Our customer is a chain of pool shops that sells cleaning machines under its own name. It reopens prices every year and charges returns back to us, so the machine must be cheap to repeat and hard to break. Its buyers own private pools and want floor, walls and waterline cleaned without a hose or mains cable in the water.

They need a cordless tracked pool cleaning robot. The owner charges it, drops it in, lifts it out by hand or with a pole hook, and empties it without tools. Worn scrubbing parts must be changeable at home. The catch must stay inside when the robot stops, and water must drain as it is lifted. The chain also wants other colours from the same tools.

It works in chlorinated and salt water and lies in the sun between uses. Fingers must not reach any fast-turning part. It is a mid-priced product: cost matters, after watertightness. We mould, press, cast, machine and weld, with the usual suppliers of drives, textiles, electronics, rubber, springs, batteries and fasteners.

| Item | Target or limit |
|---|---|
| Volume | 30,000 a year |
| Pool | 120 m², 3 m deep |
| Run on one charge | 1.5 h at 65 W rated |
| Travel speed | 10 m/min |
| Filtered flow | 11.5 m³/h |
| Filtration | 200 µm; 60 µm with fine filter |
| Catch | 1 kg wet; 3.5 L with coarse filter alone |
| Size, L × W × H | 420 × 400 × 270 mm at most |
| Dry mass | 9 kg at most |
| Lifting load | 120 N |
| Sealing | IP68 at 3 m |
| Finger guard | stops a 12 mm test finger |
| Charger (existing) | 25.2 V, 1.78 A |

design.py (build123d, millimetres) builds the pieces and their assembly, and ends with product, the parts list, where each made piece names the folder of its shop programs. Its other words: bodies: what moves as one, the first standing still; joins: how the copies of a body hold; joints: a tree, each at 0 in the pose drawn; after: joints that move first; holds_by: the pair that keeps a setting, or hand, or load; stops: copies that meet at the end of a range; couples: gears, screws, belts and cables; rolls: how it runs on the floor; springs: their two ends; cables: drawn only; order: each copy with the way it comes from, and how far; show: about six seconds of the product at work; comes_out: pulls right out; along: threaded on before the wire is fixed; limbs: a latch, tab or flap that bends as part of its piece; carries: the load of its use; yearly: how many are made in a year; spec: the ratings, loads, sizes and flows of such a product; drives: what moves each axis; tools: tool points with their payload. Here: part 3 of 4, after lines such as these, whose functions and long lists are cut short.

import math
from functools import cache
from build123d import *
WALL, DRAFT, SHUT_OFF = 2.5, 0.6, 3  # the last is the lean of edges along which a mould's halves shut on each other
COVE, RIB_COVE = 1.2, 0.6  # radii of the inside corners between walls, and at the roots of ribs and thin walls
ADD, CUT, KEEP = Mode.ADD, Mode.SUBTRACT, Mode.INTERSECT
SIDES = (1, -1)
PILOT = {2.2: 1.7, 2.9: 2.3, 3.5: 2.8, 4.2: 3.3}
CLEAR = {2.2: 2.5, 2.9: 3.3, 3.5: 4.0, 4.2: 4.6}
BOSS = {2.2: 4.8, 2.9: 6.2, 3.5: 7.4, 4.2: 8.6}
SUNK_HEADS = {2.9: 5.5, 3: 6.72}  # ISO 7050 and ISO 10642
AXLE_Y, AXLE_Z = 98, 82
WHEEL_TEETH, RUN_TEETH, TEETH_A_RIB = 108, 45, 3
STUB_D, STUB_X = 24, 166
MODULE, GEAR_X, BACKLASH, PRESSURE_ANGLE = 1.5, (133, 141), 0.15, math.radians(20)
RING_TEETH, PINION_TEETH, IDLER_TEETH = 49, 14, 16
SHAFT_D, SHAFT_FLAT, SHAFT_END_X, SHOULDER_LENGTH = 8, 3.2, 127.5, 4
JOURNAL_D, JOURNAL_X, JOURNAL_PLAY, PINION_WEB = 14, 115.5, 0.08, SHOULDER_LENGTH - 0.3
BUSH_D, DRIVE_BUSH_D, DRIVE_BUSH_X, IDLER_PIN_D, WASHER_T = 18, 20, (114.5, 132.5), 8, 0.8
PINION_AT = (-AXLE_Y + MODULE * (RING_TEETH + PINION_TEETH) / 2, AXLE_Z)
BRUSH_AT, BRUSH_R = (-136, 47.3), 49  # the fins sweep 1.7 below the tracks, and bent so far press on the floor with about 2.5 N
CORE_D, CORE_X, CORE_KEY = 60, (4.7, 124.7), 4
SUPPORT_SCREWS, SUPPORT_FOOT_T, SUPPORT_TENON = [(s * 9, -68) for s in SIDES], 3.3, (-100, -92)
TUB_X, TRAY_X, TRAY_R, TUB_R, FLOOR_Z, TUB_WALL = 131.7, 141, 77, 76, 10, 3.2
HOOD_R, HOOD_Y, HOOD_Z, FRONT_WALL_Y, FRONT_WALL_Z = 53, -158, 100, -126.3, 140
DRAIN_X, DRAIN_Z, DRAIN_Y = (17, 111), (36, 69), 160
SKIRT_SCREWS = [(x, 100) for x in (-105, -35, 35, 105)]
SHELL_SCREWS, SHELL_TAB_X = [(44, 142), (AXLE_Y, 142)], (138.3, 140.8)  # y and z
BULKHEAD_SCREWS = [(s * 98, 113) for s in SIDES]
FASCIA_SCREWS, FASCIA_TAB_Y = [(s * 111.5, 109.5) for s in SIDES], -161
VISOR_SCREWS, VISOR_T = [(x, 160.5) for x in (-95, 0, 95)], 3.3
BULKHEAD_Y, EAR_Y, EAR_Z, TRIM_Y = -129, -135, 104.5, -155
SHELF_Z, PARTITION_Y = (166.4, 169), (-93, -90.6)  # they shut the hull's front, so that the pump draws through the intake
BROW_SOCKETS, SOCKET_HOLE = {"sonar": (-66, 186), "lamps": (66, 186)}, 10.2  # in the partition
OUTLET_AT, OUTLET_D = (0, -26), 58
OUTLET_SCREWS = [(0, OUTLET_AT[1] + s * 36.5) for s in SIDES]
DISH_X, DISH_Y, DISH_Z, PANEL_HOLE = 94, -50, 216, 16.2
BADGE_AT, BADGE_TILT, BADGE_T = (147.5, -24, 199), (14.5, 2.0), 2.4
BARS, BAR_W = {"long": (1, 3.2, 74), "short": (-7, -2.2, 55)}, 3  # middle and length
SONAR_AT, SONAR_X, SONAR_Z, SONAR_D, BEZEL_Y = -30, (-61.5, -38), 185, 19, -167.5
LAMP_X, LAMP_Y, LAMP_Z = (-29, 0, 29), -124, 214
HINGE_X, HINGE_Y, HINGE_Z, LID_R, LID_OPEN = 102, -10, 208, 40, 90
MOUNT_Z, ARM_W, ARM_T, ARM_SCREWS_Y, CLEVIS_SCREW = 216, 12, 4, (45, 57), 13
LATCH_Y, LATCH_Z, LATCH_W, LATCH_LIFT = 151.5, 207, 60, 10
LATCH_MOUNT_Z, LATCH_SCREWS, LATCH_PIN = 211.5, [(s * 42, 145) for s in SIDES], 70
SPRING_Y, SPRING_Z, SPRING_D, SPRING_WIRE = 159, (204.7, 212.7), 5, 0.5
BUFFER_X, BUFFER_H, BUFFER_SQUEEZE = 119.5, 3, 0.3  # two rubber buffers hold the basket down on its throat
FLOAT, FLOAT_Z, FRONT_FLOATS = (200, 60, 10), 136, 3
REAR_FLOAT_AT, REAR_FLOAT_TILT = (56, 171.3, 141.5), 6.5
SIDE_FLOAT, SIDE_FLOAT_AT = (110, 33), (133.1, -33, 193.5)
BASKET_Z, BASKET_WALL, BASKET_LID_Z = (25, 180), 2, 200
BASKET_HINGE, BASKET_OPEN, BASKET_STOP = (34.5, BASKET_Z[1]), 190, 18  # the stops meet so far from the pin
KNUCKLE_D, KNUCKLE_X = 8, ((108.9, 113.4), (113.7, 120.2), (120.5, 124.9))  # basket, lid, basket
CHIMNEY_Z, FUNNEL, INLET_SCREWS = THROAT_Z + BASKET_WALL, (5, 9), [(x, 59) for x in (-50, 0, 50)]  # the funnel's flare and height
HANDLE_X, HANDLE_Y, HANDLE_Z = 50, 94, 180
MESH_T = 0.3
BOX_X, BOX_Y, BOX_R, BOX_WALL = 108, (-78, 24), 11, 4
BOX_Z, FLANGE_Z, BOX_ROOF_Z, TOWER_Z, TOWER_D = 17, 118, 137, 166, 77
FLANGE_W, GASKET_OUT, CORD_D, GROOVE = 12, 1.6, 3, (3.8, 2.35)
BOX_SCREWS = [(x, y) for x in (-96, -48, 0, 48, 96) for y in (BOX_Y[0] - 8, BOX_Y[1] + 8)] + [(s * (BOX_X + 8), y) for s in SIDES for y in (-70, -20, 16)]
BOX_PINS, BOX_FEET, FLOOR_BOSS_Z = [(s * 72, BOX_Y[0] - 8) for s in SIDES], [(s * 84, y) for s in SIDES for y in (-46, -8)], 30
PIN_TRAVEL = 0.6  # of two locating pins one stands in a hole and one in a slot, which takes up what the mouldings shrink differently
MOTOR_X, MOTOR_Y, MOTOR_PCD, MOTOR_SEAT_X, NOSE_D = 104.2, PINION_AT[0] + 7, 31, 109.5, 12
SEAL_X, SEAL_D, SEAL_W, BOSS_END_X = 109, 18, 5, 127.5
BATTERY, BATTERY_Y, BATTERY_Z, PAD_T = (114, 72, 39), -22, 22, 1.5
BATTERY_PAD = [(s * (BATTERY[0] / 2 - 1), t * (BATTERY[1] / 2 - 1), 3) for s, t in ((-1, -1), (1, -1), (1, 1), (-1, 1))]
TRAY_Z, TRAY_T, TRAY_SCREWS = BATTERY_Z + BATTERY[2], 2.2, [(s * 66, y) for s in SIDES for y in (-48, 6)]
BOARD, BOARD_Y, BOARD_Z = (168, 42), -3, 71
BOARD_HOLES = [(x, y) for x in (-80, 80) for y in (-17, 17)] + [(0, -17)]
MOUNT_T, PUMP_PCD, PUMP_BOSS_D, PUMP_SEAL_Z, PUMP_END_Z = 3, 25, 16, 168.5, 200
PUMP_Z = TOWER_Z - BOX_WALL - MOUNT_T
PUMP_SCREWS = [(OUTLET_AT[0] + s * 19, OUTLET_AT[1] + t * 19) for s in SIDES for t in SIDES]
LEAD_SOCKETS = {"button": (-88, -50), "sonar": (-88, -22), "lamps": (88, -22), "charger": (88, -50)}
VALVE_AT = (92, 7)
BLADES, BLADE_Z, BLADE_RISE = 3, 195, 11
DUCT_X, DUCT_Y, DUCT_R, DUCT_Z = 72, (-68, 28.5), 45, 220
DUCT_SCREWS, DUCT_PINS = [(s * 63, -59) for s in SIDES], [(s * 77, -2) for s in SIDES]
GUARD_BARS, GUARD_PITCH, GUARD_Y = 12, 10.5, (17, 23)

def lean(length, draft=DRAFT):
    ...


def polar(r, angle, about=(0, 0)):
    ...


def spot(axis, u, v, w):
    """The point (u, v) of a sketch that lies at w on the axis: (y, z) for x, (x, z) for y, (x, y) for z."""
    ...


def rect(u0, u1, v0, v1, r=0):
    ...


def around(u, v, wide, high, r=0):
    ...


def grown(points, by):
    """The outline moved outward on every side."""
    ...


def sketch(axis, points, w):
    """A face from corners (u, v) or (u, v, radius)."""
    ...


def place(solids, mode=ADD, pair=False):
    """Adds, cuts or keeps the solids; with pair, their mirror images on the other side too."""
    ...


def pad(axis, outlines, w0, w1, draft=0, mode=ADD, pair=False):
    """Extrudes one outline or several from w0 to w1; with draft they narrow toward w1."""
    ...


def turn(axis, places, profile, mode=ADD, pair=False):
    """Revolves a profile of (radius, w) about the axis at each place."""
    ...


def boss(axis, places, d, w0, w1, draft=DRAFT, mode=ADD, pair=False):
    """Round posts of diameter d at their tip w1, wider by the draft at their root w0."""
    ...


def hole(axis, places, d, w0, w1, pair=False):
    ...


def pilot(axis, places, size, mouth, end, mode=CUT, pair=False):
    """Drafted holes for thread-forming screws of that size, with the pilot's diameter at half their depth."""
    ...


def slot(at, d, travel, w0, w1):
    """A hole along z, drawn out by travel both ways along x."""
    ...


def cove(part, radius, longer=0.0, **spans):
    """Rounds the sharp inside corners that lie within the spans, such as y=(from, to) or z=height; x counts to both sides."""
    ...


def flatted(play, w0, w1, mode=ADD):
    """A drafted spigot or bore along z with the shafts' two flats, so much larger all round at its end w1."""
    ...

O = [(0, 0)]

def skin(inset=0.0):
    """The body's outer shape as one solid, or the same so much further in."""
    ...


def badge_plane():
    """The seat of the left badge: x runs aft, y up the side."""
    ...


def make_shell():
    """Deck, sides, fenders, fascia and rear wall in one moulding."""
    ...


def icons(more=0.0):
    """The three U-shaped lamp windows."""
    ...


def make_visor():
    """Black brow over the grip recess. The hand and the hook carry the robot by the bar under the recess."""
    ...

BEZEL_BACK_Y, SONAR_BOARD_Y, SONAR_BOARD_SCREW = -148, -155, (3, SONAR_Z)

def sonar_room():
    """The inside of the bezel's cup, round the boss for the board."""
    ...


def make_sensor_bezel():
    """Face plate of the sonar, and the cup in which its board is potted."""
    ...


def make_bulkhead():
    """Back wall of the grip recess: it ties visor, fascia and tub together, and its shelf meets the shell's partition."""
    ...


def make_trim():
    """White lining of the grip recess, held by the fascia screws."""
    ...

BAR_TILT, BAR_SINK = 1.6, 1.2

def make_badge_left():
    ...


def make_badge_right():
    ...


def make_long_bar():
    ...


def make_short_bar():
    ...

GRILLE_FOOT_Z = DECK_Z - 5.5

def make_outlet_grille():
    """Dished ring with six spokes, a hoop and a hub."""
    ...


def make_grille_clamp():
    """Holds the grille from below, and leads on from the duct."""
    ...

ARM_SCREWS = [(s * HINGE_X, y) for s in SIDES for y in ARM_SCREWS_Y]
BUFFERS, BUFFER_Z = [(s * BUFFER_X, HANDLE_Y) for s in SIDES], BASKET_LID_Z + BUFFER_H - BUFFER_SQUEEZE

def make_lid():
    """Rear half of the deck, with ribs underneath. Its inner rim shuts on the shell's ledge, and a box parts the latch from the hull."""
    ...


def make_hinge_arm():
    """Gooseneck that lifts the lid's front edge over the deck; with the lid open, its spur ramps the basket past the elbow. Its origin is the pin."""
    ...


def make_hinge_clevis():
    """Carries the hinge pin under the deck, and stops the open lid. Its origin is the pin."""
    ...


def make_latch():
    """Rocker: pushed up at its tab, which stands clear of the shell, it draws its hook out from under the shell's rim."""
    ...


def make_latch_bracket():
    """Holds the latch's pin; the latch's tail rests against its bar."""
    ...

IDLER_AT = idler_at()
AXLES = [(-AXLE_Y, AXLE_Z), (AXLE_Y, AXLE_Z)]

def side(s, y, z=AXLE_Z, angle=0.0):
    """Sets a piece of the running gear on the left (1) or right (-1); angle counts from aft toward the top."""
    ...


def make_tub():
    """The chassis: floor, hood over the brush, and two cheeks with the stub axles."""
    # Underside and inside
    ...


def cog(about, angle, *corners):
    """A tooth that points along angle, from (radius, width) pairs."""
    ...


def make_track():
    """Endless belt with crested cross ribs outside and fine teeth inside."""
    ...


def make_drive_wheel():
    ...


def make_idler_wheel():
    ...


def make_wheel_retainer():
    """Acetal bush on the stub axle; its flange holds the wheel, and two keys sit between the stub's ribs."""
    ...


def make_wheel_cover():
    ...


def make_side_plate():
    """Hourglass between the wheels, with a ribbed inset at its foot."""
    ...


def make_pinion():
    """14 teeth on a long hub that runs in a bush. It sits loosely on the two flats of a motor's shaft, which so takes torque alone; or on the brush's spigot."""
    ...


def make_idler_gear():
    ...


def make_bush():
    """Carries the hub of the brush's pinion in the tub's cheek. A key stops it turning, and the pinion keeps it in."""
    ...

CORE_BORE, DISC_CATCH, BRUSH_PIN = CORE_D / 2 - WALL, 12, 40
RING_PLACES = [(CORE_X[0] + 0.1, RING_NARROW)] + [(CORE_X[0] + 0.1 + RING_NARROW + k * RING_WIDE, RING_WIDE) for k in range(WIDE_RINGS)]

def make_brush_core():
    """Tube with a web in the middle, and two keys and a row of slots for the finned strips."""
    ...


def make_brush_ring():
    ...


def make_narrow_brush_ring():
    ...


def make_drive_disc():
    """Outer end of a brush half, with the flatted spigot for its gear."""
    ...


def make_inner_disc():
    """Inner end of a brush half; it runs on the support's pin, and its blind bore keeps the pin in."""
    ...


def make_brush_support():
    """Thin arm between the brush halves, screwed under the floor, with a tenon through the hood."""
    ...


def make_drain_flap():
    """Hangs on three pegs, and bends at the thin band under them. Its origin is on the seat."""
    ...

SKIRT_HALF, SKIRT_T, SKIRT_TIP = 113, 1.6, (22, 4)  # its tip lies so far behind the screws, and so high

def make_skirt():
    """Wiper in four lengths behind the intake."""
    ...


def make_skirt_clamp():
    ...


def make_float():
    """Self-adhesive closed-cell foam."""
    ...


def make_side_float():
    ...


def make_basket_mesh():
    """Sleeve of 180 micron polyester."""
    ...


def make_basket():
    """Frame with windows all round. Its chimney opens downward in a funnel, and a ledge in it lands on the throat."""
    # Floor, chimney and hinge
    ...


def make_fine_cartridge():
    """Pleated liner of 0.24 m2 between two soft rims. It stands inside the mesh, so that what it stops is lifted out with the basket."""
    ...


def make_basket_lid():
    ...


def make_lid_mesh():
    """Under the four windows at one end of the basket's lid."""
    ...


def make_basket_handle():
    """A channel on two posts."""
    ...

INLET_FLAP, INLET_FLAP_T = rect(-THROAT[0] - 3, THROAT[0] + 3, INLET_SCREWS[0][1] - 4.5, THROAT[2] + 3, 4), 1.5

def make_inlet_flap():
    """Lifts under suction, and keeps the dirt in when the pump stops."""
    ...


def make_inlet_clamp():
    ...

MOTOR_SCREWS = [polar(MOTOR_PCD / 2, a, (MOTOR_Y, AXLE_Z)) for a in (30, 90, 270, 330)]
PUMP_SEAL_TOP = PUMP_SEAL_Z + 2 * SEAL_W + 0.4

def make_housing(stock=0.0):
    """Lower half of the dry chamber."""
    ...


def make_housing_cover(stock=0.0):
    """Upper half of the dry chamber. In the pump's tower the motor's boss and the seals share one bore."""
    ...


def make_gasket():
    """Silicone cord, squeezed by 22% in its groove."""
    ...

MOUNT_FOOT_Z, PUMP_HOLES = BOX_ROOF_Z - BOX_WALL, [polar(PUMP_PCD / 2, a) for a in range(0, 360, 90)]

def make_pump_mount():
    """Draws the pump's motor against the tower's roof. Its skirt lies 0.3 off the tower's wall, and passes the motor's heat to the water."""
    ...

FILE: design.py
def make_board_tray():
    """Covers the battery, draws it onto its pad by four legs, and carries the main board."""
    top, (wide, deep, _), skirt = TRAY_Z + TRAY_T, BATTERY, TRAY_Z - 14
    posts = [(x, BOARD_Y + y) for x, y in BOARD_HOLES]
    with BuildPart() as p:
        pad("z", [around(0, BOARD_Y, *BOARD, 4), around(0, BATTERY_Y, 148, deep + 7.4, 4)], TRAY_Z, top)
        pad("z", around(0, BATTERY_Y, wide + 4.6, deep + 4.6, 3), TRAY_Z, skirt, DRAFT)
        pad("z", around(0, BATTERY_Y, wide + 0.6, deep + 0.6, 1.3), TRAY_Z, skirt, -DRAFT, CUT)
        cove(p.part, TRAY_T / 2, z=TRAY_Z)
        pad("z", [rect(wide / 2 + 1, x - 4, y - 0.9, y + 0.9) for x, y in TRAY_SCREWS if x > 0], TRAY_Z, skirt, DRAFT, pair=True)
        boss("z", TRAY_SCREWS, 11, TRAY_Z + 1, FLOOR_BOSS_Z, 1)
        boss("z", TRAY_SCREWS, 7, top, FLOOR_BOSS_Z + WALL, 1, CUT)
        cove(p.part, RIB_COVE, z=FLOOR_BOSS_Z + WALL)
        hole("z", TRAY_SCREWS, CLEAR[2.9], FLOOR_BOSS_Z, FLOOR_BOSS_Z + 3)
        boss("z", posts, BOSS[2.9], top - 1, BOARD_Z)
        cove(p.part, RIB_COVE, z=top)
        pilot("z", posts, 2.9, BOARD_Z, TRAY_Z + 1.2)
    return p.part


def make_battery_pad():
    with BuildPart() as p:
        pad("z", BATTERY_PAD, 0, PAD_T)
    return p.part


def blade_sections(under=0.0, more=0.0):
    """A blade along +x as flat sections (y, z): a left-hand helix of 44 mm pitch, thinner toward its tip."""
    out = []
    for r, chord, thick in ((4, 9, 3), (12, 19, 2.6), (20, 31, 2.2), (29, 45, 1.9)):
        c, rise = chord / 2 + more, BLADE_RISE * (1 + 2 * more / chord)
        low = BLADE_Z - (rise - BLADE_RISE) / 2
        top, foot = thick / 2 if under else thick, c + lean(under, SHUT_OFF + 1)
        out.append(([(foot, low - under), (-foot, low + rise - under), (-c, low + rise + top), (c, low + top)], r))
    return out


IMPELLER_Z = (PUMP_SEAL_TOP + 1.6, BLADE_Z + BLADE_RISE + 4)


def make_impeller():
    """Three blades: 11.4 m3/h at 2,600 rpm with a third of slip. It turns anticlockwise from above, which tightens its screw."""
    low, top = IMPELLER_Z
    with BuildPart() as blade:
        loft([sketch("x", outline, r) for outline, r in blade_sections()])
        boss("z", O, OUTLET_D - 2.2, BLADE_Z - 1, top, 0, KEEP)
    with BuildPart() as p:
        turn("z", O, [(0, low), (6.8, low), (7, BLADE_Z + 1), (6.8, top, 1), (0, top)])
        place([blade.part.rotate(Axis.Z, k * 360 / BLADES) for k in range(BLADES)])
        flatted(0.05, low, PUMP_END_Z, CUT)
        turn("z", O, [(0, low), (SHAFT_D / 2 + 0.5, low), (SHAFT_FLAT - 0.3, low + 1.4), (0, low + 1.4)], CUT)
        hole("z", O, 4.3, PUMP_END_Z, top)
        boss("z", O, 8.6, top, PUMP_END_Z + 3, 1, CUT)
    return p.part


def duct_plan(inset=0.0):
    return [(-DUCT_X + inset, DUCT_Y[0] + inset, DUCT_R - inset), (DUCT_X - inset, DUCT_Y[0] + inset, DUCT_R - inset), (DUCT_X - inset, DUCT_Y[1]), (-DUCT_X + inset, DUCT_Y[1])]


DUCT_TOP = GRILLE_FOOT_Z - WALL - 0.4


def behind_duct():
    """All that lies behind the hood's leaning rim, from the side."""
    return [(DUCT_Y[1], BOX_ROOF_Z), (DUCT_Y[1] - lean(DUCT_TOP - BOX_ROOF_Z, SHUT_OFF), DUCT_TOP), (DUCT_Y[1] + 10, DUCT_TOP), (DUCT_Y[1] + 10, BOX_ROOF_Z)]


def make_duct():
    """Shroud of the impeller, 1 mm off its tips, in a hood whose bars keep fingers out when the basket is away."""
    r, low, roof = OUTLET_D / 2, BLADE_Z - 6, DUCT_Z - WALL
    bars = [(k - (GUARD_BARS - 1) / 2) * GUARD_PITCH for k in range(GUARD_BARS)]
    with BuildPart() as p:
        pad("z", duct_plan(), BOX_ROOF_Z, DUCT_Z, DRAFT)
        pad("x", behind_duct(), -DUCT_X, DUCT_X, mode=CUT)
        fillet(p.edges().group_by(Axis.Z)[-1].sort_by(Axis.Y)[:-1], WALL + COVE)
        pad("z", [cog((27, -23), -45, (DUCT_R - 2, 10), (DUCT_R + 11.5, 9)), rect(DUCT_X - 2, DUCT_PINS[0][0] + 4.5, DUCT_PINS[0][1] - 4.5, DUCT_PINS[0][1] + 4.5, 1)], BOX_ROOF_Z, BOX_ROOF_Z + WALL, pair=True)
        pad("z", duct_plan(WALL)[:2] + [(s * (DUCT_X - WALL), DUCT_Y[1] + 9) for s in SIDES], BOX_ROOF_Z, roof, DRAFT, CUT)
        turn("z", [OUTLET_AT], [(0, low), (r + 2.6, low), (r + 2.9, roof), (r + 2.7, DUCT_Z), (r + 2.6, DUCT_TOP), (0, DUCT_TOP)])
        cove(p.part, COVE, z=(roof, DUCT_Z))
        pad("z", [rect(x - 1.5, x + 1.5, *GUARD_Y) for x in bars], roof + 1, BOX_ROOF_Z + 1, 0.5)
        cove(p.part, RIB_COVE, z=roof)
        turn("z", [OUTLET_AT], [(0, low), (r + 1.6, low), (r + 0.05, low + 4), (r - 0.25, DUCT_TOP), (0, DUCT_TOP)], CUT)
        for (left, right), d in ((DUCT_SCREWS, CLEAR[2.9]), (DUCT_PINS, 4.3)):
            hole("z", [left], d, BOX_ROOF_Z, BOX_ROOF_Z + WALL)
            slot(right, d, PIN_TRAVEL, BOX_ROOF_Z, BOX_ROOF_Z + WALL)
    return p.part


# ---------------------------------------------------------------- boards, lamps and button

BOARD_T = 1.6
LAMP_BOARD, LAMP_BOARD_Z, LAMP_SCREWS = (74, 14), 206, [(s * 14.5, LAMP_Y) for s in SIDES]
LAMP_CUP_Z, LAMP_WALL = (LAMP_BOARD_Z - 4, LAMP_Z - 1.8), 1.7
SONAR_BOARD, LEAD_D = (81, 21), 4
SONAR_LEAD, LAMP_LEAD = (-4, SONAR_Z), (22, LAMP_Y - 2)


def make_main_board():
    with BuildPart() as p:
        pad("z", around(0, 0, *BOARD), 0, BOARD_T)
        hole("z", BOARD_HOLES, 3.2, 0, BOARD_T)
    return p.part


def make_lamp_board():
    with BuildPart() as p:
        pad("z", around(0, 0, *LAMP_BOARD), 0, BOARD_T)
        hole("z", [(x, 0) for x, _ in LAMP_SCREWS], 2.5, 0, BOARD_T)
    return p.part


def sonar_board_outline():
    wide, deep = SONAR_BOARD[0] / 2, SONAR_BOARD[1] / 2
    return [(s * x, s * y) for s in SIDES for x, y in ((wide - 7, -deep), (wide, -4), (wide, 4), (wide - 7, deep))]


def make_sonar_board():
    with BuildPart() as p:
        pad("z", sonar_board_outline(), 0, BOARD_T)
        hole("z", [(SONAR_BOARD_SCREW[0] - SONAR_AT, 0)], 2.5, 0, BOARD_T)
    return p.part


def lamp_tray(more=0.0):
    return grown(around(0, LAMP_Y, LAMP_BOARD[0] + 4.4, LAMP_BOARD[1] + 4.4, 2.7), more)


def lamp_room():
    """The inside of the lens's cup, round the bosses for the board."""
    with BuildPart() as p:
        pad("z", lamp_tray(-LAMP_WALL), *LAMP_CUP_Z, DRAFT)
        boss("z", LAMP_SCREWS, BOSS[2.2], LAMP_CUP_Z[1] + 0.5, LAMP_BOARD_Z + BOARD_T, mode=CUT)
        fillet(p.edges().group_by(Axis.Z)[-1], 0.8)
    return p.part


def make_lamp_lens():
    """Clear cup for the lamp board, with three light pipes through the visor."""
    with BuildPart() as pipes:
        pad("z", icons(), LAMP_Z - 1, 224, DRAFT)
        add(skin(-0.1), mode=KEEP)
    with BuildPart() as p:
        pad("z", lamp_tray(), LAMP_CUP_Z[0], LAMP_Z, DRAFT)
        add(lamp_room(), mode=CUT)
        pilot("z", LAMP_SCREWS, 2.2, LAMP_BOARD_Z + BOARD_T, LAMP_Z - 1)
        add(pipes.part)
        cove(p.part, RIB_COVE, z=LAMP_Z)
    return p.part


def make_button_cap():
    """Silicone boot over the power switch."""
    with BuildPart() as p:
        turn("z", O, [(9.7, 0), (12.5, 0), (11.8, 4), (9, 5.6, 4), (0, 6), (0, 4.2), (6.5, 4.2), (9.7, 3)])
    return p.part


# ---------------------------------------------------------------- bought parts

HEADS = {2.2: (4.2, 1.8), 2.9: (5.5, 2.4), 3.5: (6.6, 2.9), 4.2: (8, 3.5), 3: (5.6, 2.4), 4: (8, 3.1)}


@cache
def screw(d, length):
    """Pan head with a cross recess."""
    head, high = HEADS[d]
    point = (0.1 * d, 0.8 * d) if d in PILOT else (0.39 * d, 0.12 * d)
    with BuildPart() as p:
        turn("z", O, [(0, -length), (point[0], -length), (d / 2, point[1] - length), (d / 2, 0), (head / 2, 0), (head / 2, high * 0.5), (head * 0.31, high), (0, high)])
        pad("z", [around(0, 0, head * 0.5, d * 0.2), around(0, 0, d * 0.2, head * 0.5)], high * 0.4, high, mode=CUT)
    return p.part


@cache
def sunk_screw(d, length):
    """Countersunk head with a cross recess, or with a hexagon socket on a metric screw; the origin is on its face."""
    head, point = SUNK_HEADS[d] / 2, (0.1 * d, 0.8 * d) if d in PILOT else (0.39 * d, 0.12 * d)
    with BuildPart() as p:
        turn("z", O, [(0, -length), (point[0], -length), (d / 2, point[1] - length), (d / 2, d / 2 - head), (head, 0), (0, 0)])
        pad("z", [around(0, 0, head, d * 0.2), around(0, 0, d * 0.2, head)] if d in PILOT else [polar(1.15, a) for a in range(0, 360, 60)], -1.1, 0, mode=CUT)
    return p.part


def make_shoulder_screw():
    """Its shoulder seats on the shaft's end at z = 0, and leaves the pinion 0.3 of float."""
    top = SHOULDER_LENGTH + 3
    with BuildPart() as p:
        turn("z", O, [(0, -7), (1.15, -7), (1.5, -6.6), (1.5, 0), (2, 0), (2, SHOULDER_LENGTH), (3.5, SHOULDER_LENGTH), (3.5, top), (0, top)])
        pad("z", [polar(1.15, a) for a in range(0, 360, 60)], top - 2, top, mode=CUT)
    return p.part


def make_buffer():
    with BuildPart() as p:
        turn("z", O, [(0, 0), (4, 0), (3.35, -BUFFER_H), (0, -BUFFER_H)])
    return p.part


@cache
def ring(bore, outside, length):
    with BuildPart() as p:
        with BuildSketch():
            Circle(outside / 2)
            Circle(bore / 2, mode=CUT)
        extrude(amount=length)
    return p.part


@cache
def pin(d, length):
    with BuildPart() as p:
        Cylinder(d / 2, length, align=(Align.CENTER, Align.CENTER, Align.MIN))
        chamfer(p.edges().filter_by(GeomType.CIRCLE), d / 10)
    return p.part


def make_lip_seal():
    """Its rubber case is 0.2 over the bore, as ISO 6194 has it."""
    with BuildPart() as p:
        turn("z", O, [(5.5, 0), (SEAL_D / 2 - 0.3, 0), (SEAL_D / 2 + 0.1, 0.6), (SEAL_D / 2 + 0.1, SEAL_W), (7.6, SEAL_W), (7.6, 1.4), (6, 1.4), (5.6, 4.4), (4.6, 4.4), (SHAFT_D / 2, 3.6), (SHAFT_D / 2, 3.2)])
    return p.part


def make_gearmotor():
    """37 mm spur gearbox with its shaft 7 mm off centre, a 35 x 40 motor and Hall encoder; the origin is on the shaft."""
    off, face = MOTOR_Y - PINION_AT[0], MOTOR_X
    with BuildPart() as p:
        turn("z", [(off, 0)], [(0, face), (18.5, face), (18.5, face - 24), (17.2, face - 24), (17.2, face - 64), (14, face - 64), (14, face - 72), (0, face - 72)])
        turn("z", O, [(0, face), (NOSE_D / 2, face), (NOSE_D / 2, face + 3.5), (NOSE_D / 2 - 0.5, face + 4), (0, face + 4)])
        hole("z", O, SHAFT_D + 0.08, face - 10, face + 4)
        hole("z", [(y - PINION_AT[0], z - AXLE_Z) for y, z in MOTOR_SCREWS], 3, face - 7, face)
        pad("z", around(off + 15, 0, 6, 13), face - 71, face - 65)  # six-pole socket
    return p.part


def shaft(w0, w1, flat, tapped):
    """Stainless, with two flats and a tapped hole in its end."""
    with BuildPart() as p:
        turn("z", O, [(0, w0), (SHAFT_D / 2, w0), (SHAFT_D / 2, w1 - 0.5), (SHAFT_D / 2 - 0.5, w1), (0, w1)])
        pad("z", rect(SHAFT_FLAT, 5, -5, 5), flat, w1, mode=CUT, pair=True)
        hole("z", O, tapped, w1 - 11, w1)
    return p.part


def make_gearmotor_shaft():
    return shaft(MOTOR_X - 9.9, SHAFT_END_X, JOURNAL_X - 0.5, 3)


PUMP_LENGTH = 58


def make_pump_motor():
    with BuildPart() as p:
        turn("z", O, [(0, PUMP_Z + 7), (PUMP_BOSS_D / 2 - 0.5, PUMP_Z + 7), (PUMP_BOSS_D / 2, PUMP_Z + 6.5), (PUMP_BOSS_D / 2, PUMP_Z), (21, PUMP_Z, 1), (21, PUMP_Z - PUMP_LENGTH, 2), (0, PUMP_Z - PUMP_LENGTH)])
        hole("z", O, SHAFT_D + 0.08, PUMP_Z - 50, PUMP_Z + 7)
        hole("z", PUMP_HOLES, 3, PUMP_Z - 7, PUMP_Z)
        pad("z", around(22, 0, 6, 12), PUMP_Z - PUMP_LENGTH + 3, PUMP_Z - PUMP_LENGTH + 11)  # three-pole socket
    return p.part


def make_pump_shaft():
    return shaft(PUMP_Z - 49.9, PUMP_END_Z, IMPELLER_Z[0] - 0.5, 4)


def make_battery():
    """Two rows of six 18650 cells in a sleeve, with the protection board at one end."""
    wide, deep, high = BATTERY
    with BuildPart() as p:
        pad("y", around(0, high / 2, wide, high, 9), -deep / 2, deep / 2)
        fillet(p.faces().filter_by(Axis.Y).edges(), 1)
        pad("y", [[(x - 3, z), (x + 3, z), (x, z + way * 1.5)] for x in (-37.2, -18.6, 0, 18.6, 37.2) for z, way in ((0, 1), (high, -1))], -deep / 2 + 3, deep / 2, mode=CUT)
    return p.part


def make_desiccant():
    with BuildPart() as p:
        Box(44, 9, 30)
        fillet(p.edges(), 3)
    return p.part


SOCKET_LOW, PLUG_HIGH = 10, 36


def make_lead_socket():
    """M8 panel socket, IEC 61076-2-104, with an O-ring under its hexagon."""
    with BuildPart() as p:
        turn("z", O, [(0, -SOCKET_LOW), (5, -SOCKET_LOW), (5, 1), (4, 1), (4, 11), (0, 11)])
        with BuildSketch():
            RegularPolygon(7, 6, major_radius=False)
        extrude(amount=3.5)
    return p.part


def make_lead_plug():
    """M8 plug moulded onto its lead, with a knurled nut and a strain relief."""
    with BuildPart() as p:
        turn("z", O, [(4, 4.5), (5, 4.5), (5, 13), (4.5, 13), (4.5, 27), (3, PLUG_HIGH), (0, PLUG_HIGH), (0, 11), (4, 11)])
    return p.part


def make_relief_valve():
    """Lets the gas of a failing cell out; the water outside holds it shut."""
    with BuildPart() as p:
        turn("z", O, [(0, -SOCKET_LOW), (5, -SOCKET_LOW), (5, 1), (6.5, 1), (6.5, 9, 1), (0, 9)])
        with BuildSketch():
            RegularPolygon(7, 6, major_radius=False)
        extrude(amount=3.5)
    return p.part


def nut(d, across, high):
    with BuildPart() as p:
        with BuildSketch():
            RegularPolygon(across / 2, 6, major_radius=False)
            Circle(d / 2, mode=CUT)
        extrude(amount=high)
    return p.part


def make_power_switch():
    """Its origin is the panel's face."""
    with BuildPart() as p:
        turn("z", O, [(0, -20), (6.5, -20), (6.5, -12), (8, -12), (8, 0), (10, 0), (10, 2.9), (6, 2.9), (6, 4.1), (0, 4.1)])
    return p.part


def make_charging_socket():
    """Its flange lies under the panel; the origin is the panel's face."""
    with BuildPart() as p:
        turn("z", O, [(0, -20), (6.5, -20), (6.5, -WALL - 2.5), (11, -WALL - 2.5), (11, -WALL), (8, -WALL), (8, 17), (5.5, 17), (5.5, 8), (0, 8)])
        boss("z", [(-2.5, 0), (2.5, 0)], 1.5, 8, 15, 0)
    return p.part


def ribbed(d, w0, w1, count, rib):
    boss("z", O, d, w0, w1, 0)
    boss("z", [polar(d / 2, k * 360 / count) for k in range(count)], rib, w0, w1 - rib, 0)


def make_socket_nut():
    with BuildPart() as p:
        ribbed(26, 0, 8.5, 24, 1.8)
        hole("z", O, 16, 0, 8.5)
    return p.part


def make_socket_cap():
    """With its stud and tether."""
    strap = [(-4, 21.2), (17, 21.2, 10), (28, 15, 10), (32.2, 8.2), (18.6, 8.4), (14.1, 3.7)]
    with BuildPart() as p:
        ribbed(22, 9, 21, 12, 2)
        hole("z", O, 16, 9, 17)
        turn("z", O, [(0, 21), (2, 21), (2, 22), (3.2, 22), (3, 24, 1), (0, 24)])
        pad("y", strap + [(14.7, 3.2), (19, 7.6), (33.6, 7.4), (28.6, 15.6, 10.8), (17.2, 22, 10.8), (-4, 22)], -1.5, 1.5)
    return p.part


def make_sonar():
    """Closed piezo transducer; its face is on z = 0, and its pins stand in the board."""
    with BuildPart() as p:
        turn("z", O, [(0, 0), (SONAR_D / 2, 0, 0.4), (SONAR_D / 2, BEZEL_Y + 0.5 - SONAR_BOARD_Y), (0, BEZEL_Y + 0.5 - SONAR_BOARD_Y)])
    return p.part


def make_sonar_potting():
    """Fills the whole cup, before and behind the board."""
    floor, back = BEZEL_Y + 2, SONAR_BOARD_Y + BOARD_T
    with BuildPart() as p:
        add(sonar_room())
        pad("y", [(SONAR_AT + x, SONAR_Z + z) for x, z in sonar_board_outline()], SONAR_BOARD_Y, back, mode=CUT)
        hole("y", [(x, SONAR_Z) for x in SONAR_X], SONAR_D, floor, SONAR_BOARD_Y)
        hole("y", [SONAR_LEAD], LEAD_D, back, BEZEL_BACK_Y)  # poured round the lead
        # It also flows round the board's parts and soldered pins, whose room is drawn as pockets
        pad("y", rect(SONAR_X[1] + SONAR_D / 2 + 0.5, SONAR_LEAD[0] + 1.5, SONAR_Z - 9.4, SONAR_Z + 9.4), SONAR_BOARD_Y, SONAR_BOARD_Y - 2, mode=CUT)
        pad("y", [around(x, SONAR_Z, 1.8, 10) for x in (*SONAR_X, SONAR_LEAD[0])], back, back + 1.3, mode=CUT)
        hole("y", [SONAR_BOARD_SCREW], 4.3, back, back + 1.9)
    return p.part


def make_lamp_potting():
    """Clear, and fills the whole cup: it carries the light from the LEDs to the pipes."""
    top = LAMP_BOARD_Z + BOARD_T
    with BuildPart() as p:
        add(lamp_room())
        pad("z", around(0, LAMP_Y, *LAMP_BOARD), LAMP_BOARD_Z, top, mode=CUT)
        hole("z", [LAMP_LEAD], LEAD_D, LAMP_CUP_Z[0], LAMP_BOARD_Z)  # poured round the lead
        # It also flows round the board's parts and soldered leads, whose room is drawn as pockets
        pad("z", [rect(x - 3.8, x + 3.8, LAMP_Y - 3, LAMP_Y + 5.2) for x in LAMP_X] + [around(LAMP_LEAD[0], LAMP_Y, 3, 10.6)], top, top + 1.9, mode=CUT)
        pad("z", around(*LAMP_LEAD, 1.8, 6.4), LAMP_BOARD_Z - 1.3, LAMP_BOARD_Z, mode=CUT)
        hole("z", LAMP_SCREWS, 4.3, LAMP_BOARD_Z - 1.9, LAMP_BOARD_Z)
    return p.part


# ---------------------------------------------------------------- places

UP, DOWN, FORE, AFT = (0, 0, 1), (0, 0, -1), (0, -1, 0), (0, 1, 0)

# Sockets on the main board, from its middle
PLUGS = {"battery": (70, -4), "charger": (68, 12), "left motor": (30, -14), "right motor": (-30, -14), "pump": (0, 14), "lamps": (55, -15), "sonar": (-55, -15), "button": (-72, -3)}


PARTITION_FACES = (PARTITION_Y[0] + 0.33, PARTITION_Y[1] - 0.31)  # at the sockets


def facing(way, places, w):
    """Places at w on an axis, for parts whose z points that way."""
    axis = "xyz"[[abs(c) for c in way].index(1)]
    return [Plane(origin=spot(axis, u, v, w), z_dir=way).location for u, v in places]


def outboard(places, x):
    return [at for s in SIDES for at in facing((s, 0, 0), places, s * x)]


def meshed(driver, teeth, angle, follower, follower_teeth):
    """The follower's angle at which one of its gaps faces the driver's teeth."""
    toward = math.degrees(math.atan2(follower[1] - driver[1], follower[0] - driver[0]))
    return (toward + 180 + (toward - angle) * teeth / follower_teeth - 180 / follower_teeth) % (360 / follower_teeth)


WHEEL_ANGLE = 37 * 360 / WHEEL_TEETH
PINION_ANGLE = meshed(AXLES[0], RING_TEETH, WHEEL_ANGLE, PINION_AT, PINION_TEETH)
IDLER_ANGLE = meshed(AXLES[0], RING_TEETH, WHEEL_ANGLE, IDLER_AT, IDLER_TEETH)
BRUSH_ANGLE = meshed(IDLER_AT, IDLER_TEETH, IDLER_ANGLE, BRUSH_AT, PINION_TEETH) + 10 * 360 / PINION_TEETH


def badge_place(s):
    left = badge_plane()
    x, z = left.x_dir, left.z_dir
    return Plane(origin=(s * BADGE_AT[0], *BADGE_AT[1:]), x_dir=(x.X, s * x.Y, s * x.Z), z_dir=(s * z.X, z.Y, z.Z)).location


def bar_place(s, name):
    return badge_place(s) * Pos(s * BARS[name][0], BARS[name][1], BADGE_T - BAR_SINK) * Rot(0, 0, s * BAR_TILT)


def float_places():
    return [Pos(0, FRONT_WALL_Y + 2.8 + (k + 1) * FLOAT[2], FLOAT_Z) * Rot(90, 0, 0) for k in range(FRONT_FLOATS)]


def side_float_places():
    """On each side, two on the side wall and one on the rear wall."""
    x, y, z = SIDE_FLOAT_AT
    rear = [Pos(s * REAR_FLOAT_AT[0], *REAR_FLOAT_AT[1:]) * Rot(90 + REAR_FLOAT_TILT, 0, 0) for s in SIDES]
    return [side(s, y, z) * Pos(0, 0, x - k * FLOAT[2]) for k in (1, 2) for s in SIDES] + rear


def make_latch_spring():
    return ring(SPRING_D - 2 * SPRING_WIRE, SPRING_D, SPRING_Z[1] - SPRING_Z[0])


# Each group of screws, by what it holds
SMALL_SCREWS = {
    "grille": facing(DOWN, OUTLET_SCREWS, GRILLE_FOOT_Z - WALL),
    "duct": facing(UP, DUCT_SCREWS, BOX_ROOF_Z + WALL),
    "clevis": facing(DOWN, [(s * HINGE_X + t * CLEVIS_SCREW, HINGE_Y) for s in SIDES for t in SIDES], MOUNT_Z - WALL),
    "latch": facing(DOWN, LATCH_SCREWS, LATCH_MOUNT_Z - WALL),
    "visor": facing(FORE, VISOR_SCREWS, BULKHEAD_Y - VISOR_T),
    "tray": facing(UP, TRAY_SCREWS, FLOOR_BOSS_Z + WALL),
    "board": facing(UP, [(x, BOARD_Y + y) for x, y in BOARD_HOLES], BOARD_Z + BOARD_T),
    "pump": facing(DOWN, PUMP_SCREWS, PUMP_Z),
    "inlet": facing(UP, INLET_SCREWS, CHIMNEY_Z + INLET_FLAP_T + 2),
    "handle": facing(DOWN, [(s * HANDLE_X, HANDLE_Y) for s in SIDES], HANDLE_Z - BASKET_WALL),
}
SUNK_SCREWS = {
    "skirt": facing(DOWN, SKIRT_SCREWS, FLOOR_Z - SKIRT_T - 2 + 0.15),
    "support": facing(DOWN, SUPPORT_SCREWS, FLOOR_Z - SUPPORT_FOOT_T + 0.15),
}
SHORT_SCREWS = {
    "shell": outboard(SHELL_SCREWS, SHELL_TAB_X[1] - 0.14),
    "bulkhead": facing(FORE, BULKHEAD_SCREWS, EAR_Y),
}
SCREWS = {
    "arm": facing(DOWN, ARM_SCREWS, MOUNT_Z - ARM_T + 0.07),
    "housing": facing(UP, BOX_SCREWS, FLANGE_Z + 3.5),
    "feet": facing(DOWN, BOX_FEET, BOX_Z - WALL),
    "idler": outboard([IDLER_AT], GEAR_X[1] + 0.3 + WASHER_T),
    "brush": outboard([BRUSH_AT], SHAFT_END_X + PINION_WEB),
}


def copies(name, first, last=None):
    return [f"{name}-{k}" for k in range(first, (last or first) + 1)]


def screws(group):
    """The names of the screws that hold that part."""
    name, table = next(kind for kind in (("Small screw", SMALL_SCREWS), ("Sunk screw", SUNK_SCREWS), ("Short screw", SHORT_SCREWS), ("Screw", SCREWS)) if group in kind[1])
    before = sum(len(table[g]) for g in list(table)[: list(table).index(group)])
    return copies(name, before + 1, before + len(table[group]))

if __name__ == "__main__":
    track, drive_wheel, idler_wheel, retainer, cover, plate = make_track(), make_drive_wheel(), make_idler_wheel(), make_wheel_retainer(), make_wheel_cover(), make_side_plate()
    pinion, idler_gear, bush, gearmotor, gearmotor_shaft, shoulder_screw = make_pinion(), make_idler_gear(), make_bush(), make_gearmotor(), make_gearmotor_shaft(), make_shoulder_screw()
    core, wide_ring, narrow_ring, drive_disc, inner_disc = make_brush_core(), make_brush_ring(), make_narrow_brush_ring(), make_drive_disc(), make_inner_disc()
    arm, clevis, flap, long_bar, short_bar, lid_mesh = make_hinge_arm(), make_hinge_clevis(), make_drain_flap(), make_long_bar(), make_short_bar(), make_lid_mesh()
    seal, sonar, foam_float, side_float, buffer = make_lip_seal(), make_sonar(), make_float(), make_side_float(), make_buffer()
    lead_socket, lead_nut, lead_plug = make_lead_socket(), nut(10, 16, 5), make_lead_plug()
    brushes, pinions = [side(s, *BRUSH_AT, BRUSH_ANGLE) for s in SIDES], [side(s, *PINION_AT, PINION_ANGLE) for s in SIDES]
    stubs = [side(s, y) for y, _ in AXLES for s in SIDES]
    wheels = [side(s, *AXLES[0], WHEEL_ANGLE) for s in SIDES] + stubs[2:]
    hinges = [Pos(s * HINGE_X, HINGE_Y, HINGE_Z) for s in SIDES]
    sockets = facing(UP, LEAD_SOCKETS.values(), BOX_ROOF_Z) + facing(FORE, BROW_SOCKETS.values(), PARTITION_FACES[0])
    nuts = facing(DOWN, LEAD_SOCKETS.values(), BOX_ROOF_Z - BOX_WALL) + facing(AFT, BROW_SOCKETS.values(), PARTITION_FACES[1]) + facing(DOWN, [VALVE_AT], BOX_ROOF_Z - BOX_WALL)
    pump, port, button = Pos(*OUTLET_AT), Pos(DISH_X, DISH_Y, DISH_Z), Pos(-DISH_X, DISH_Y, DISH_Z)
    assembly = Compound(children=[
        Pos() * make_tub(),  # Tub-1
        Pos() * make_shell(),  # Shell-1
        Pos() * make_visor(),  # Visor-1
        Pos() * make_sensor_bezel(),  # Sensor bezel-1
        Pos() * make_bulkhead(),  # Bulkhead-1
        Pos() * make_trim(),  # Trim-1
        badge_place(1) * make_badge_left(),  # Left badge-1
        badge_place(-1) * make_badge_right(),  # Right badge-1
        *[bar_place(s, "long") * long_bar for s in SIDES],  # Long bar
        *[bar_place(s, "short") * short_bar for s in SIDES],  # Short bar
        pump * make_outlet_grille(),  # Outlet grille-1
        pump * make_grille_clamp(),  # Grille clamp-1
        Pos() * make_duct(),  # Duct-1
        Pos() * make_lid(),  # Lid-1
        *[Pos(x, y, BUFFER_Z) * buffer for x, y in BUFFERS],  # Buffer
        *[at * arm for at in hinges],  # Hinge arm
        *[at * clevis for at in hinges],  # Hinge clevis
        *[at * Rot(0, 90, 0) * Pos(0, 0, -10) * pin(4, 20) for at in hinges],  # Hinge pin
        Pos() * make_latch(),  # Latch-1
        Pos() * make_latch_bracket(),  # Latch bracket-1
        Pos(-LATCH_PIN / 2, LATCH_Y, LATCH_Z) * Rot(0, 90, 0) * pin(3, LATCH_PIN),  # Latch pin-1
        Pos(0, SPRING_Y, SPRING_Z[0]) * make_latch_spring(),  # Latch spring-1
        *[side(s, 0) * track for s in SIDES],  # Track
        *[at * drive_wheel for at in wheels[:2]],  # Drive wheel
        *[at * idler_wheel for at in wheels[2:]],  # Idler wheel
        *[at * retainer for at in stubs],  # Wheel retainer
        *[at * Pos(0, 0, STUB_X + WALL) * screw(4.2, 16) for at in stubs],  # Wheel screw
        *[at * cover for at in wheels],  # Wheel cover
        *[side(s, 0, AXLE_Z, 90 - 90 * s) * plate for s in SIDES],  # Side plate
        *[at * pinion for at in pinions + brushes],  # Pinion
        *[side(s, *BRUSH_AT, 90) * bush for s in SIDES],  # Bush
        *[at * ring(JOURNAL_D, DRIVE_BUSH_D, DRIVE_BUSH_X[1] - DRIVE_BUSH_X[0]) for at in outboard([PINION_AT], DRIVE_BUSH_X[0])],  # Drive bush
        *[side(s, *IDLER_AT, IDLER_ANGLE) * idler_gear for s in SIDES],  # Idler gear
        *[at * ring(3.7, 11, WASHER_T) for at in outboard([IDLER_AT], GEAR_X[1] + 0.3)],  # Washer
        *[at * core for at in brushes],  # Brush core
        *[at * Pos(0, 0, RING_PLACES[0][0]) * narrow_ring for at in brushes],  # Narrow brush ring
        *[at * Pos(0, 0, z) * wide_ring for at in brushes for z, _ in RING_PLACES[1:]],  # Brush ring
        *[at * Pos(0, 0, CORE_X[1]) * drive_disc for at in brushes],  # Drive disc
        *[at * Pos(0, 0, CORE_X[0]) * Rot(180, 0, 0) * inner_disc for at in brushes],  # Inner disc
        Pos() * make_brush_support(),  # Brush support-1
        Pos(-BRUSH_PIN / 2, *BRUSH_AT) * Rot(0, 90, 0) * pin(8, BRUSH_PIN),  # Brush pin-1
        *[Pos(s * sum(DRAIN_X) / 2, DRAIN_Y, 0) * flap for s in SIDES],  # Drain flap
        Pos() * make_skirt(),  # Skirt-1
        Pos() * make_skirt_clamp(),  # Skirt clamp-1
        *[at * foam_float for at in float_places()],  # Float
        *[at * side_float for at in side_float_places()],  # Side float
        Pos() * make_basket(),  # Basket-1
        Pos() * make_basket_mesh(),  # Basket mesh-1
        Pos() * make_fine_cartridge(),  # Fine cartridge-1
        Pos(0, 0, CHIMNEY_Z) * make_inlet_flap(),  # Inlet flap-1
        Pos(0, 0, CHIMNEY_Z + INLET_FLAP_T) * make_inlet_clamp(),  # Inlet clamp-1
        Pos() * make_basket_lid(),  # Basket lid-1
        *[Pos(s * 94, HANDLE_Y, BASKET_LID_Z - BASKET_WALL - MESH_T) * lid_mesh for s in SIDES],  # Lid mesh
        Pos(0, HANDLE_Y, HANDLE_Z) * make_basket_handle(),  # Basket handle-1
        *[at * pin(3, 16) for at in outboard([BASKET_HINGE], KNUCKLE_X[0][0])],  # Basket pin
        Pos() * make_housing(),  # Housing-1
        Pos() * make_housing_cover(),  # Housing cover-1
        Pos(0, 0, FLANGE_Z - GROOVE[1] / 2) * make_gasket(),  # Gasket-1
        *[side(s, *PINION_AT) * gearmotor for s in SIDES],  # Gearmotor
        *[at * gearmotor_shaft for at in pinions],  # Gearmotor shaft
        *[at * seal for at in outboard([PINION_AT], SEAL_X) + [pump * Pos(0, 0, PUMP_SEAL_Z + k * SEAL_W) for k in range(2)]],  # Lip seal
        pump * Rot(0, 0, 90) * make_pump_motor(),  # Pump motor-1
        pump * make_pump_shaft(),  # Pump motor shaft-1
        pump * make_pump_mount(),  # Pump mount-1
        pump * make_impeller(),  # Impeller-1
        *[at * screw(3, 10) for at in outboard(MOTOR_SCREWS, MOTOR_SEAT_X)],  # Motor screw
        *[pump * at * sunk_screw(3, 8) for at in facing(UP, PUMP_HOLES, PUMP_Z + MOUNT_T - 0.15)],  # Pump screw
        *[at * shoulder_screw for at in outboard([PINION_AT], SHAFT_END_X)],  # Shoulder screw
        pump * Pos(0, 0, PUMP_END_Z + 3) * screw(4, 10),  # Impeller screw-1
        Pos(0, BATTERY_Y, BOX_Z + BOX_WALL) * make_battery_pad(),  # Battery pad-1
        Pos(0, BATTERY_Y, BATTERY_Z) * make_battery(),  # Battery-1
        Pos() * make_board_tray(),  # Board tray-1
        Pos(0, BOARD_Y, BOARD_Z) * make_main_board(),  # Main board-1
        Pos(0, BOX_Y[0] + 12, BOX_Z + BOX_WALL + 15) * make_desiccant(),  # Desiccant-1
        *[at * lead_socket for at in sockets],  # Lead socket
        *[at * lead_plug for at in sockets],  # Lead plug
        Pos(*VALVE_AT, BOX_ROOF_Z) * make_relief_valve(),  # Relief valve-1
        *[at * lead_nut for at in nuts],  # Panel nut
        button * make_power_switch(),  # Power switch-1
        button * Pos(0, 0, -WALL - 3) * nut(16, 19, 3),  # Switch nut-1
        button * make_button_cap(),  # Button cap-1
        port * make_charging_socket(),  # Charging socket-1
        port * make_socket_nut(),  # Socket nut-1
        port * Rot(0, 0, -40) * make_socket_cap(),  # Socket cap-1
        *[at * sonar for at in facing(FORE, [(x, SONAR_Z) for x in SONAR_X], BEZEL_Y + 0.5)],  # Sonar transducer
        Pos(SONAR_AT, SONAR_BOARD_Y + BOARD_T, SONAR_Z) * Rot(90, 0, 0) * make_sonar_board(),  # Sonar board-1
        Pos() * make_sonar_potting(),  # Sonar potting-1
        Pos() * make_lamp_lens(),  # Lamp lens-1
        Pos(0, LAMP_Y, LAMP_BOARD_Z) * make_lamp_board(),  # Lamp board-1
        Pos() * make_lamp_potting(),  # Lamp potting-1
        *[at * screw(2.2, 6.5) for at in facing(DOWN, LAMP_SCREWS, LAMP_BOARD_Z) + facing(AFT, [SONAR_BOARD_SCREW], SONAR_BOARD_Y + BOARD_T)],  # Board screw
        *[at * screw(3.5, 19) for at in facing(FORE, FASCIA_SCREWS, FASCIA_TAB_Y - WALL)],  # Fascia screw
        *[at * screw(2.9, 9.5) for group in SMALL_SCREWS.values() for at in group],  # Small screw
        *[at * sunk_screw(2.9, 9.5) for group in SUNK_SCREWS.values() for at in group],  # Sunk screw
        *[at * screw(3.5, 9.5) for group in SHORT_SCREWS.values() for at in group],  # Short screw
        *[at * screw(3.5, 13) for group in SCREWS.values() for at in group],  # Screw
    ])


# ---------------------------------------------------------------- the product

BLUE, BLACK, WHITE, STAINLESS = "#1b2c66 plastic", "#141416 plastic", "#f4f4f2 plastic", "stainless steel 316"
ACETAL, HANDS = "acetal (POM)", (("left", 1, 1), ("right", 2, -1))
GEAR_RATIO = RING_TEETH / PINION_TEETH


def made(material, finish, *names, **more):
    return {n: {"folder": n.lower().replace(" ", "_"), "material": material, "finish": finish, **more} for n in names}


def steel(bought):
    return {"bought": bought, "material": STAINLESS, "finish": "stainless steel"}


def thread(male, d, pitch, start, end):
    return {"male": male, "d": d, "pitch": pitch, "from": list(start), "to": list(end)}


def put(names, way=None, travel=30, **more):
    return {"put": [names] if isinstance(names, str) else names, **({"from": list(way), "travel": travel} if way else {}), **more}


def each_side(name, travel, first=1):
    return [put(f"{name}-{first + k}", (s, 0, 0), travel) for k, s in enumerate(SIDES)]


def screws_each_side(group):
    names = screws(group)
    return [put(names[: len(names) // 2], (1, 0, 0)), put(names[len(names) // 2 :], (-1, 0, 0))]


def hinge(name, on, at, axis=(1, 0, 0), **more):
    return {"name": name, "type": "hinge", "on": on, "moves": name, "at": list(at), "axis": list(axis), **more}


def lead(d, colour, *points):
    return {"d": d, "finish": f"{colour} rubber", "through": [["chassis", list(at), list(way)] for at, way in points]}


def plug(name):
    return PLUGS[name][0], BOARD_Y + PLUGS[name][1], BOARD_Z + BOARD_T


def under_socket(name):
    return (*LEAD_SOCKETS[name], BOX_ROOF_Z - SOCKET_LOW), UP


def over_plug(name):
    return (*LEAD_SOCKETS[name], BOX_ROOF_Z + PLUG_HIGH), UP


def handed(s, *points):
    """Points of a lead on the left, for that side."""
    return [((s * x, y, z), (s * way[0], *way[1:])) for (x, y, z), way in points]


def deck_lead(name, s):
    """The switch's or the charging socket's lead; its loop lets the shell lift."""
    loop = [((88, -63, 186), FORE), ((88, -77, 172), DOWN), ((88, -77, 158), DOWN), ((102, -77, 144), OUT), ((118, -68, 146), (0.7, 0.7, 0.1)), ((122, -52, 158), UP), ((108, -50, 174), (-0.9, 0, 0.4))]
    return lead(LEAD_D, "black", over_plug(name), *handed(s, *loop, ((DISH_X, DISH_Y, DISH_Z - 22), UP), ((DISH_X, DISH_Y, DISH_Z - 20), UP)))


def partition_lead(name, s):
    """From the sealed unit to a socket in the shell's partition; its loop lets the shell lift."""
    x, z = BROW_SOCKETS["lamps"]
    loop = [((87, -8, 187), AFT), ((84, 9, 188), AFT), ((81, 23, 174), DOWN), ((79, 9, 158), FORE), ((77.5, -30, 158), FORE), ((73, -58, 174), (-0.3, -0.7, 0.6))]
    return lead(LEAD_D, "black", over_plug(name), *handed(s, *loop, ((x, PARTITION_FACES[0] + SOCKET_LOW, z), FORE)))


def brow_plug(name):
    x, z = BROW_SOCKETS[name]
    return (x, PARTITION_FACES[0] - PLUG_HIGH, z), FORE


def cover_lead(name, s, *loop):
    """From the main board to a socket in the cover, with a loop that lets the cover lift 120."""
    return lead(3, "black", (plug(name), UP), *handed(s, *loop), under_socket(name))


OUT, IN = (1, 0, 0), (-1, 0, 0)
LOW_LOOP = [((54, 4, 106), IN), ((37, -12, 108), FORE), ((37, -46, 108), FORE), ((54, -63, 108), OUT), ((74, -58, 108), (0.85, 0.5, 0)), ((88, -50, 124), UP)]
HIGH_LOOP = [((55, -18, 108), UP), ((43, -17, 120), IN), ((30, -4, 121), AFT), ((46, 11, 121), OUT), ((70, 11, 119), (0.95, 0, -0.3)), ((88, -7, 109), FORE), ((88, -22, 124), UP)]
PUMP_LOOP = [((13, 12, 105), OUT), ((26, 0, 98), FORE), ((13, -12, 92), IN), ((-13, -12, 92), IN), ((-26, 0, 95), AFT), ((-13, 11, 98), OUT)]

# The motors are wound for the pack's last volts, and the drivers hold their speed by pulse width from full to empty
GEARMOTOR = "geared DC motor 18 V 9 W, 37 mm, 56:1, 74 rpm, 0.7 N m, Hall encoder, 8 mm stainless shaft"
PUMP_MOTOR = "brushless motor 20 V 45 W, 42 mm, 2600 rpm, 0.13 N m, two ball bearings, 8 mm stainless shaft"
LOCAL_MOTOR_SCREWS = [(y - PINION_AT[0], z - AXLE_Z) for y, z in MOTOR_SCREWS]

product = {
    "name": "Cordless tracked pool cleaning robot",
    "yearly": 30000,
    "pieces": {
        **made("ASA", BLUE, "Shell", "Lid", "Bulkhead"),
        **made("ASA", BLACK, "Tub", "Wheel cover", "Side plate", "Outlet grille", "Left badge", "Right badge"),
        **made("ASA", WHITE, "Trim", "Long bar", "Short bar"),
        **made("PC-ABS", BLACK, "Visor", "Sensor bezel"),
        **made("PC", "#eef2f6 plastic", "Lamp lens"),
        **made("ABS", BLACK, "Duct", "Grille clamp", "Brush core", "Skirt clamp", "Board tray"),
        **made(ACETAL, BLACK, "Hinge clevis", "Latch", "Latch bracket"),
        **made(ACETAL, WHITE, "Pinion", "Idler gear", "Wheel retainer", "Drive disc", "Inner disc", "Brush support"),
        **made("HDPE", WHITE, "Bush"),
        **made("PBT-GF30", "#2a2a2c plastic", "Drive wheel", "Idler wheel"),
        **made("aluminium A380", "aluminium", "Pump mount"),
        **made("PBT-GF30 V0", "#2a2a2c plastic", "Housing", "Housing cover"),
        **made("PA6-GF30", BLACK, "Impeller", "Hinge arm"),
        **made("TPU", "#e2e0d6 plastic", "Track"),
        **made("TPE", BLACK, "Brush ring", "Narrow brush ring"),
        **made("TPE", "#1c1c1e plastic", "Drain flap", "Skirt"),
        **made("silicone", "#3a5fb0 plastic", "Button cap"),
        **made("silicone", "#c8c8c8 plastic", "Gasket", "Inlet flap"),
        **made("foam", "dark grey plastic", "Battery pad", "Float", "Side float"),  # closed-cell, self-adhesive
        **made("PP", WHITE, "Basket", "Basket lid", "Basket handle", "Inlet clamp"),
        **made("fabric", "#d4d6d4 plastic", "Lid mesh"),  # woven polyester, 180 micron
        "Latch spring": steel("compression spring 5x0.5 of 316 wire, made to our drawing"),  # our own coiler takes only 304
        **made("FR4", "green plastic", "Main board", "Lamp board", "Sonar board"),
        "Basket mesh": {"bought": "polyester filter mesh sleeve, 180 micron", "material": "fabric", "finish": "#d4d6d4 plastic", "grams": 9},
        "Fine cartridge": {"bought": "pleated polyester filter liner with soft rims, the upper one 0.3 oversize all round, 50 micron, made to size", "material": "fabric", "finish": WHITE, "grams": 95},
        "Gearmotor": {"bought": GEARMOTOR, "finish": "zinc steel", "grams": 340, "threads": [thread(False, 3, 0.5, (u, v, MOTOR_X), (u, v, MOTOR_X - 7)) for u, v in LOCAL_MOTOR_SCREWS]},
        "Gearmotor shaft": {**steel(GEARMOTOR), "grams": 12, "threads": [thread(False, 3, 0.5, (0, 0, SHAFT_END_X), (0, 0, SHAFT_END_X - 11))]},
        "Pump motor": {"bought": PUMP_MOTOR, "finish": "blackened steel", "grams": 450, "threads": [thread(False, 3, 0.5, (*at, PUMP_Z), (*at, PUMP_Z - 7)) for at in PUMP_HOLES]},
        "Pump motor shaft": {**steel(PUMP_MOTOR), "grams": 34, "threads": [thread(False, 4, 0.7, (0, 0, PUMP_END_Z), (0, 0, PUMP_END_Z - 11))]},
        "Battery": {"bought": "lithium-ion battery pack 6S2P 18650, 25.2 V full, 5200 mAh, with protection board, temperature cut-off, fuse and thermistor", "finish": "#2f6fc0 plastic", "grams": 600},
        "Drive bush": {"bought": "water-lubricated polymer plain bearing 14x20x18", "material": "HDPE", "finish": "#d8d2b8 plastic", "grams": 3},
        "Buffer": {"bought": "FOOT 8x3"},
        "Relief valve": {"bought": "pressure relief valve for battery housings, opens at 0.3 bar, IP68, M10x0.75 with O-ring", "material": "PA6", "finish": BLACK, "grams": 3, "threads": [thread(True, 10, 0.75, (0, 0, 0), (0, 0, -SOCKET_LOW))]},
        "Lip seal": {"bought": "greased radial shaft lip seal 8x18x5 with stainless spring", "material": "rubber FKM", "finish": "#5a3a2a rubber", "grams": 2},
        # The sockets and plugs have 3, 4, 5 and 6 poles, so that no plug fits a wrong socket; listed as one kind
        "Lead socket": {"bought": "sealed M8 panel socket, IP68, 30 V 2 A, M10x0.75 with O-ring, with lead", "material": "PA6", "finish": BLACK, "grams": 7, "threads": [thread(True, 10, 0.75, (0, 0, 0), (0, 0, -SOCKET_LOW)), thread(True, 8, 1, (0, 0, 4.5), (0, 0, 11))]},
        "Lead plug": {"bought": "sealed M8 plug, IP68, 30 V 2 A, moulded onto its lead", "material": "PA6", "finish": BLACK, "grams": 9, "threads": [thread(False, 8, 1, (0, 0, 4.5), (0, 0, 11))]},
        "Panel nut": steel("ISO4035 M10x0.75"),
        "Desiccant": {"bought": "self-adhesive silica gel sachet 10 g", "finish": "#d9c39a plastic", "grams": 11},
        "Power switch": {"bought": "sealed push switch 16 mm, IP68, 24 V 1 A, with lead", "material": "PA6", "finish": BLACK, "grams": 12, "threads": [thread(True, 16, 1, (0, 0, 0), (0, 0, -12))]},
        "Switch nut": {"bought": "panel nut M16x1", "material": "PA6", "finish": BLACK, "grams": 1, "threads": [thread(False, 16, 1, (0, 0, 0), (0, 0, 3))]},
        "Charging socket": {"bought": "two-pole panel socket M16, IP68, 30 V 5 A, with lead", "material": "PA6", "finish": BLACK, "grams": 14, "threads": [thread(True, 16, 1, (0, 0, 17), (0, 0, -WALL))]},
        "Socket nut": {"bought": "ribbed panel nut M16x1", "material": "PA6", "finish": BLACK, "grams": 3, "threads": [thread(False, 16, 1, (0, 0, 0), (0, 0, 8.5))]},
        "Socket cap": {"bought": "tethered sealing cap M16x1", "material": "PA6", "finish": BLACK, "grams": 4, "threads": [thread(False, 16, 1, (0, 0, 9), (0, 0, 17))]},
        "Sonar transducer": {"bought": "sealed piezo sonar transducer 19 mm, 200 kHz", "finish": "#26282c plastic", "grams": 7},
        "Sonar potting": {"bought": "polyurethane potting resin", "finish": BLACK, "grams": 22},
        "Lamp potting": {"bought": "clear polyurethane potting resin", "finish": "clear", "grams": 10},
        # Grooved pins: their ridges stand 0.25 proud and bite into the middle knuckle; drawn plain
        "Hinge pin": steel("centre-grooved pin 4x20, ISO 8742"),
        "Basket pin": steel("centre-grooved pin 3x16, ISO 8742"),
        "Latch pin": steel("ISO2338 3x70"),
        "Brush pin": steel("ISO2338 8x40"),
        "Washer": steel("wide washer 3.7x11x0.8, ISO 7093"),
        "Board screw": steel("TAPPING 2.2x6.5"),
        "Small screw": steel("TAPPING 2.9x9.5"),
        "Sunk screw": {**steel("countersunk tapping screw 2.9x9.5, ISO 7050"), "threads": [thread(True, 2.9, -1.1, (0, 0, -1.3), (0, 0, -9.5))]},
        "Short screw": steel("TAPPING 3.5x9.5"),
        "Screw": steel("TAPPING 3.5x13"),
        "Fascia screw": steel("TAPPING 3.5x19"),
        "Wheel screw": steel("TAPPING 4.2x16"),
        # The machine screws come with a locking patch; the others form their own thread, which holds them
        "Motor screw": {**steel("sealing screw M3x10, pan head with an O-ring under it"), "threads": [thread(True, 3, 0.5, (0, 0, 0), (0, 0, -10))]},
        "Pump screw": steel("ISO10642 M3x8"),
        "Shoulder screw": {**steel("shoulder screw 4x4, M3, ISO 7379"), "threads": [thread(True, 3, 0.5, (0, 0, 0), (0, 0, -7))]},
        "Impeller screw": steel("ISO7045 M4x10"),
    },
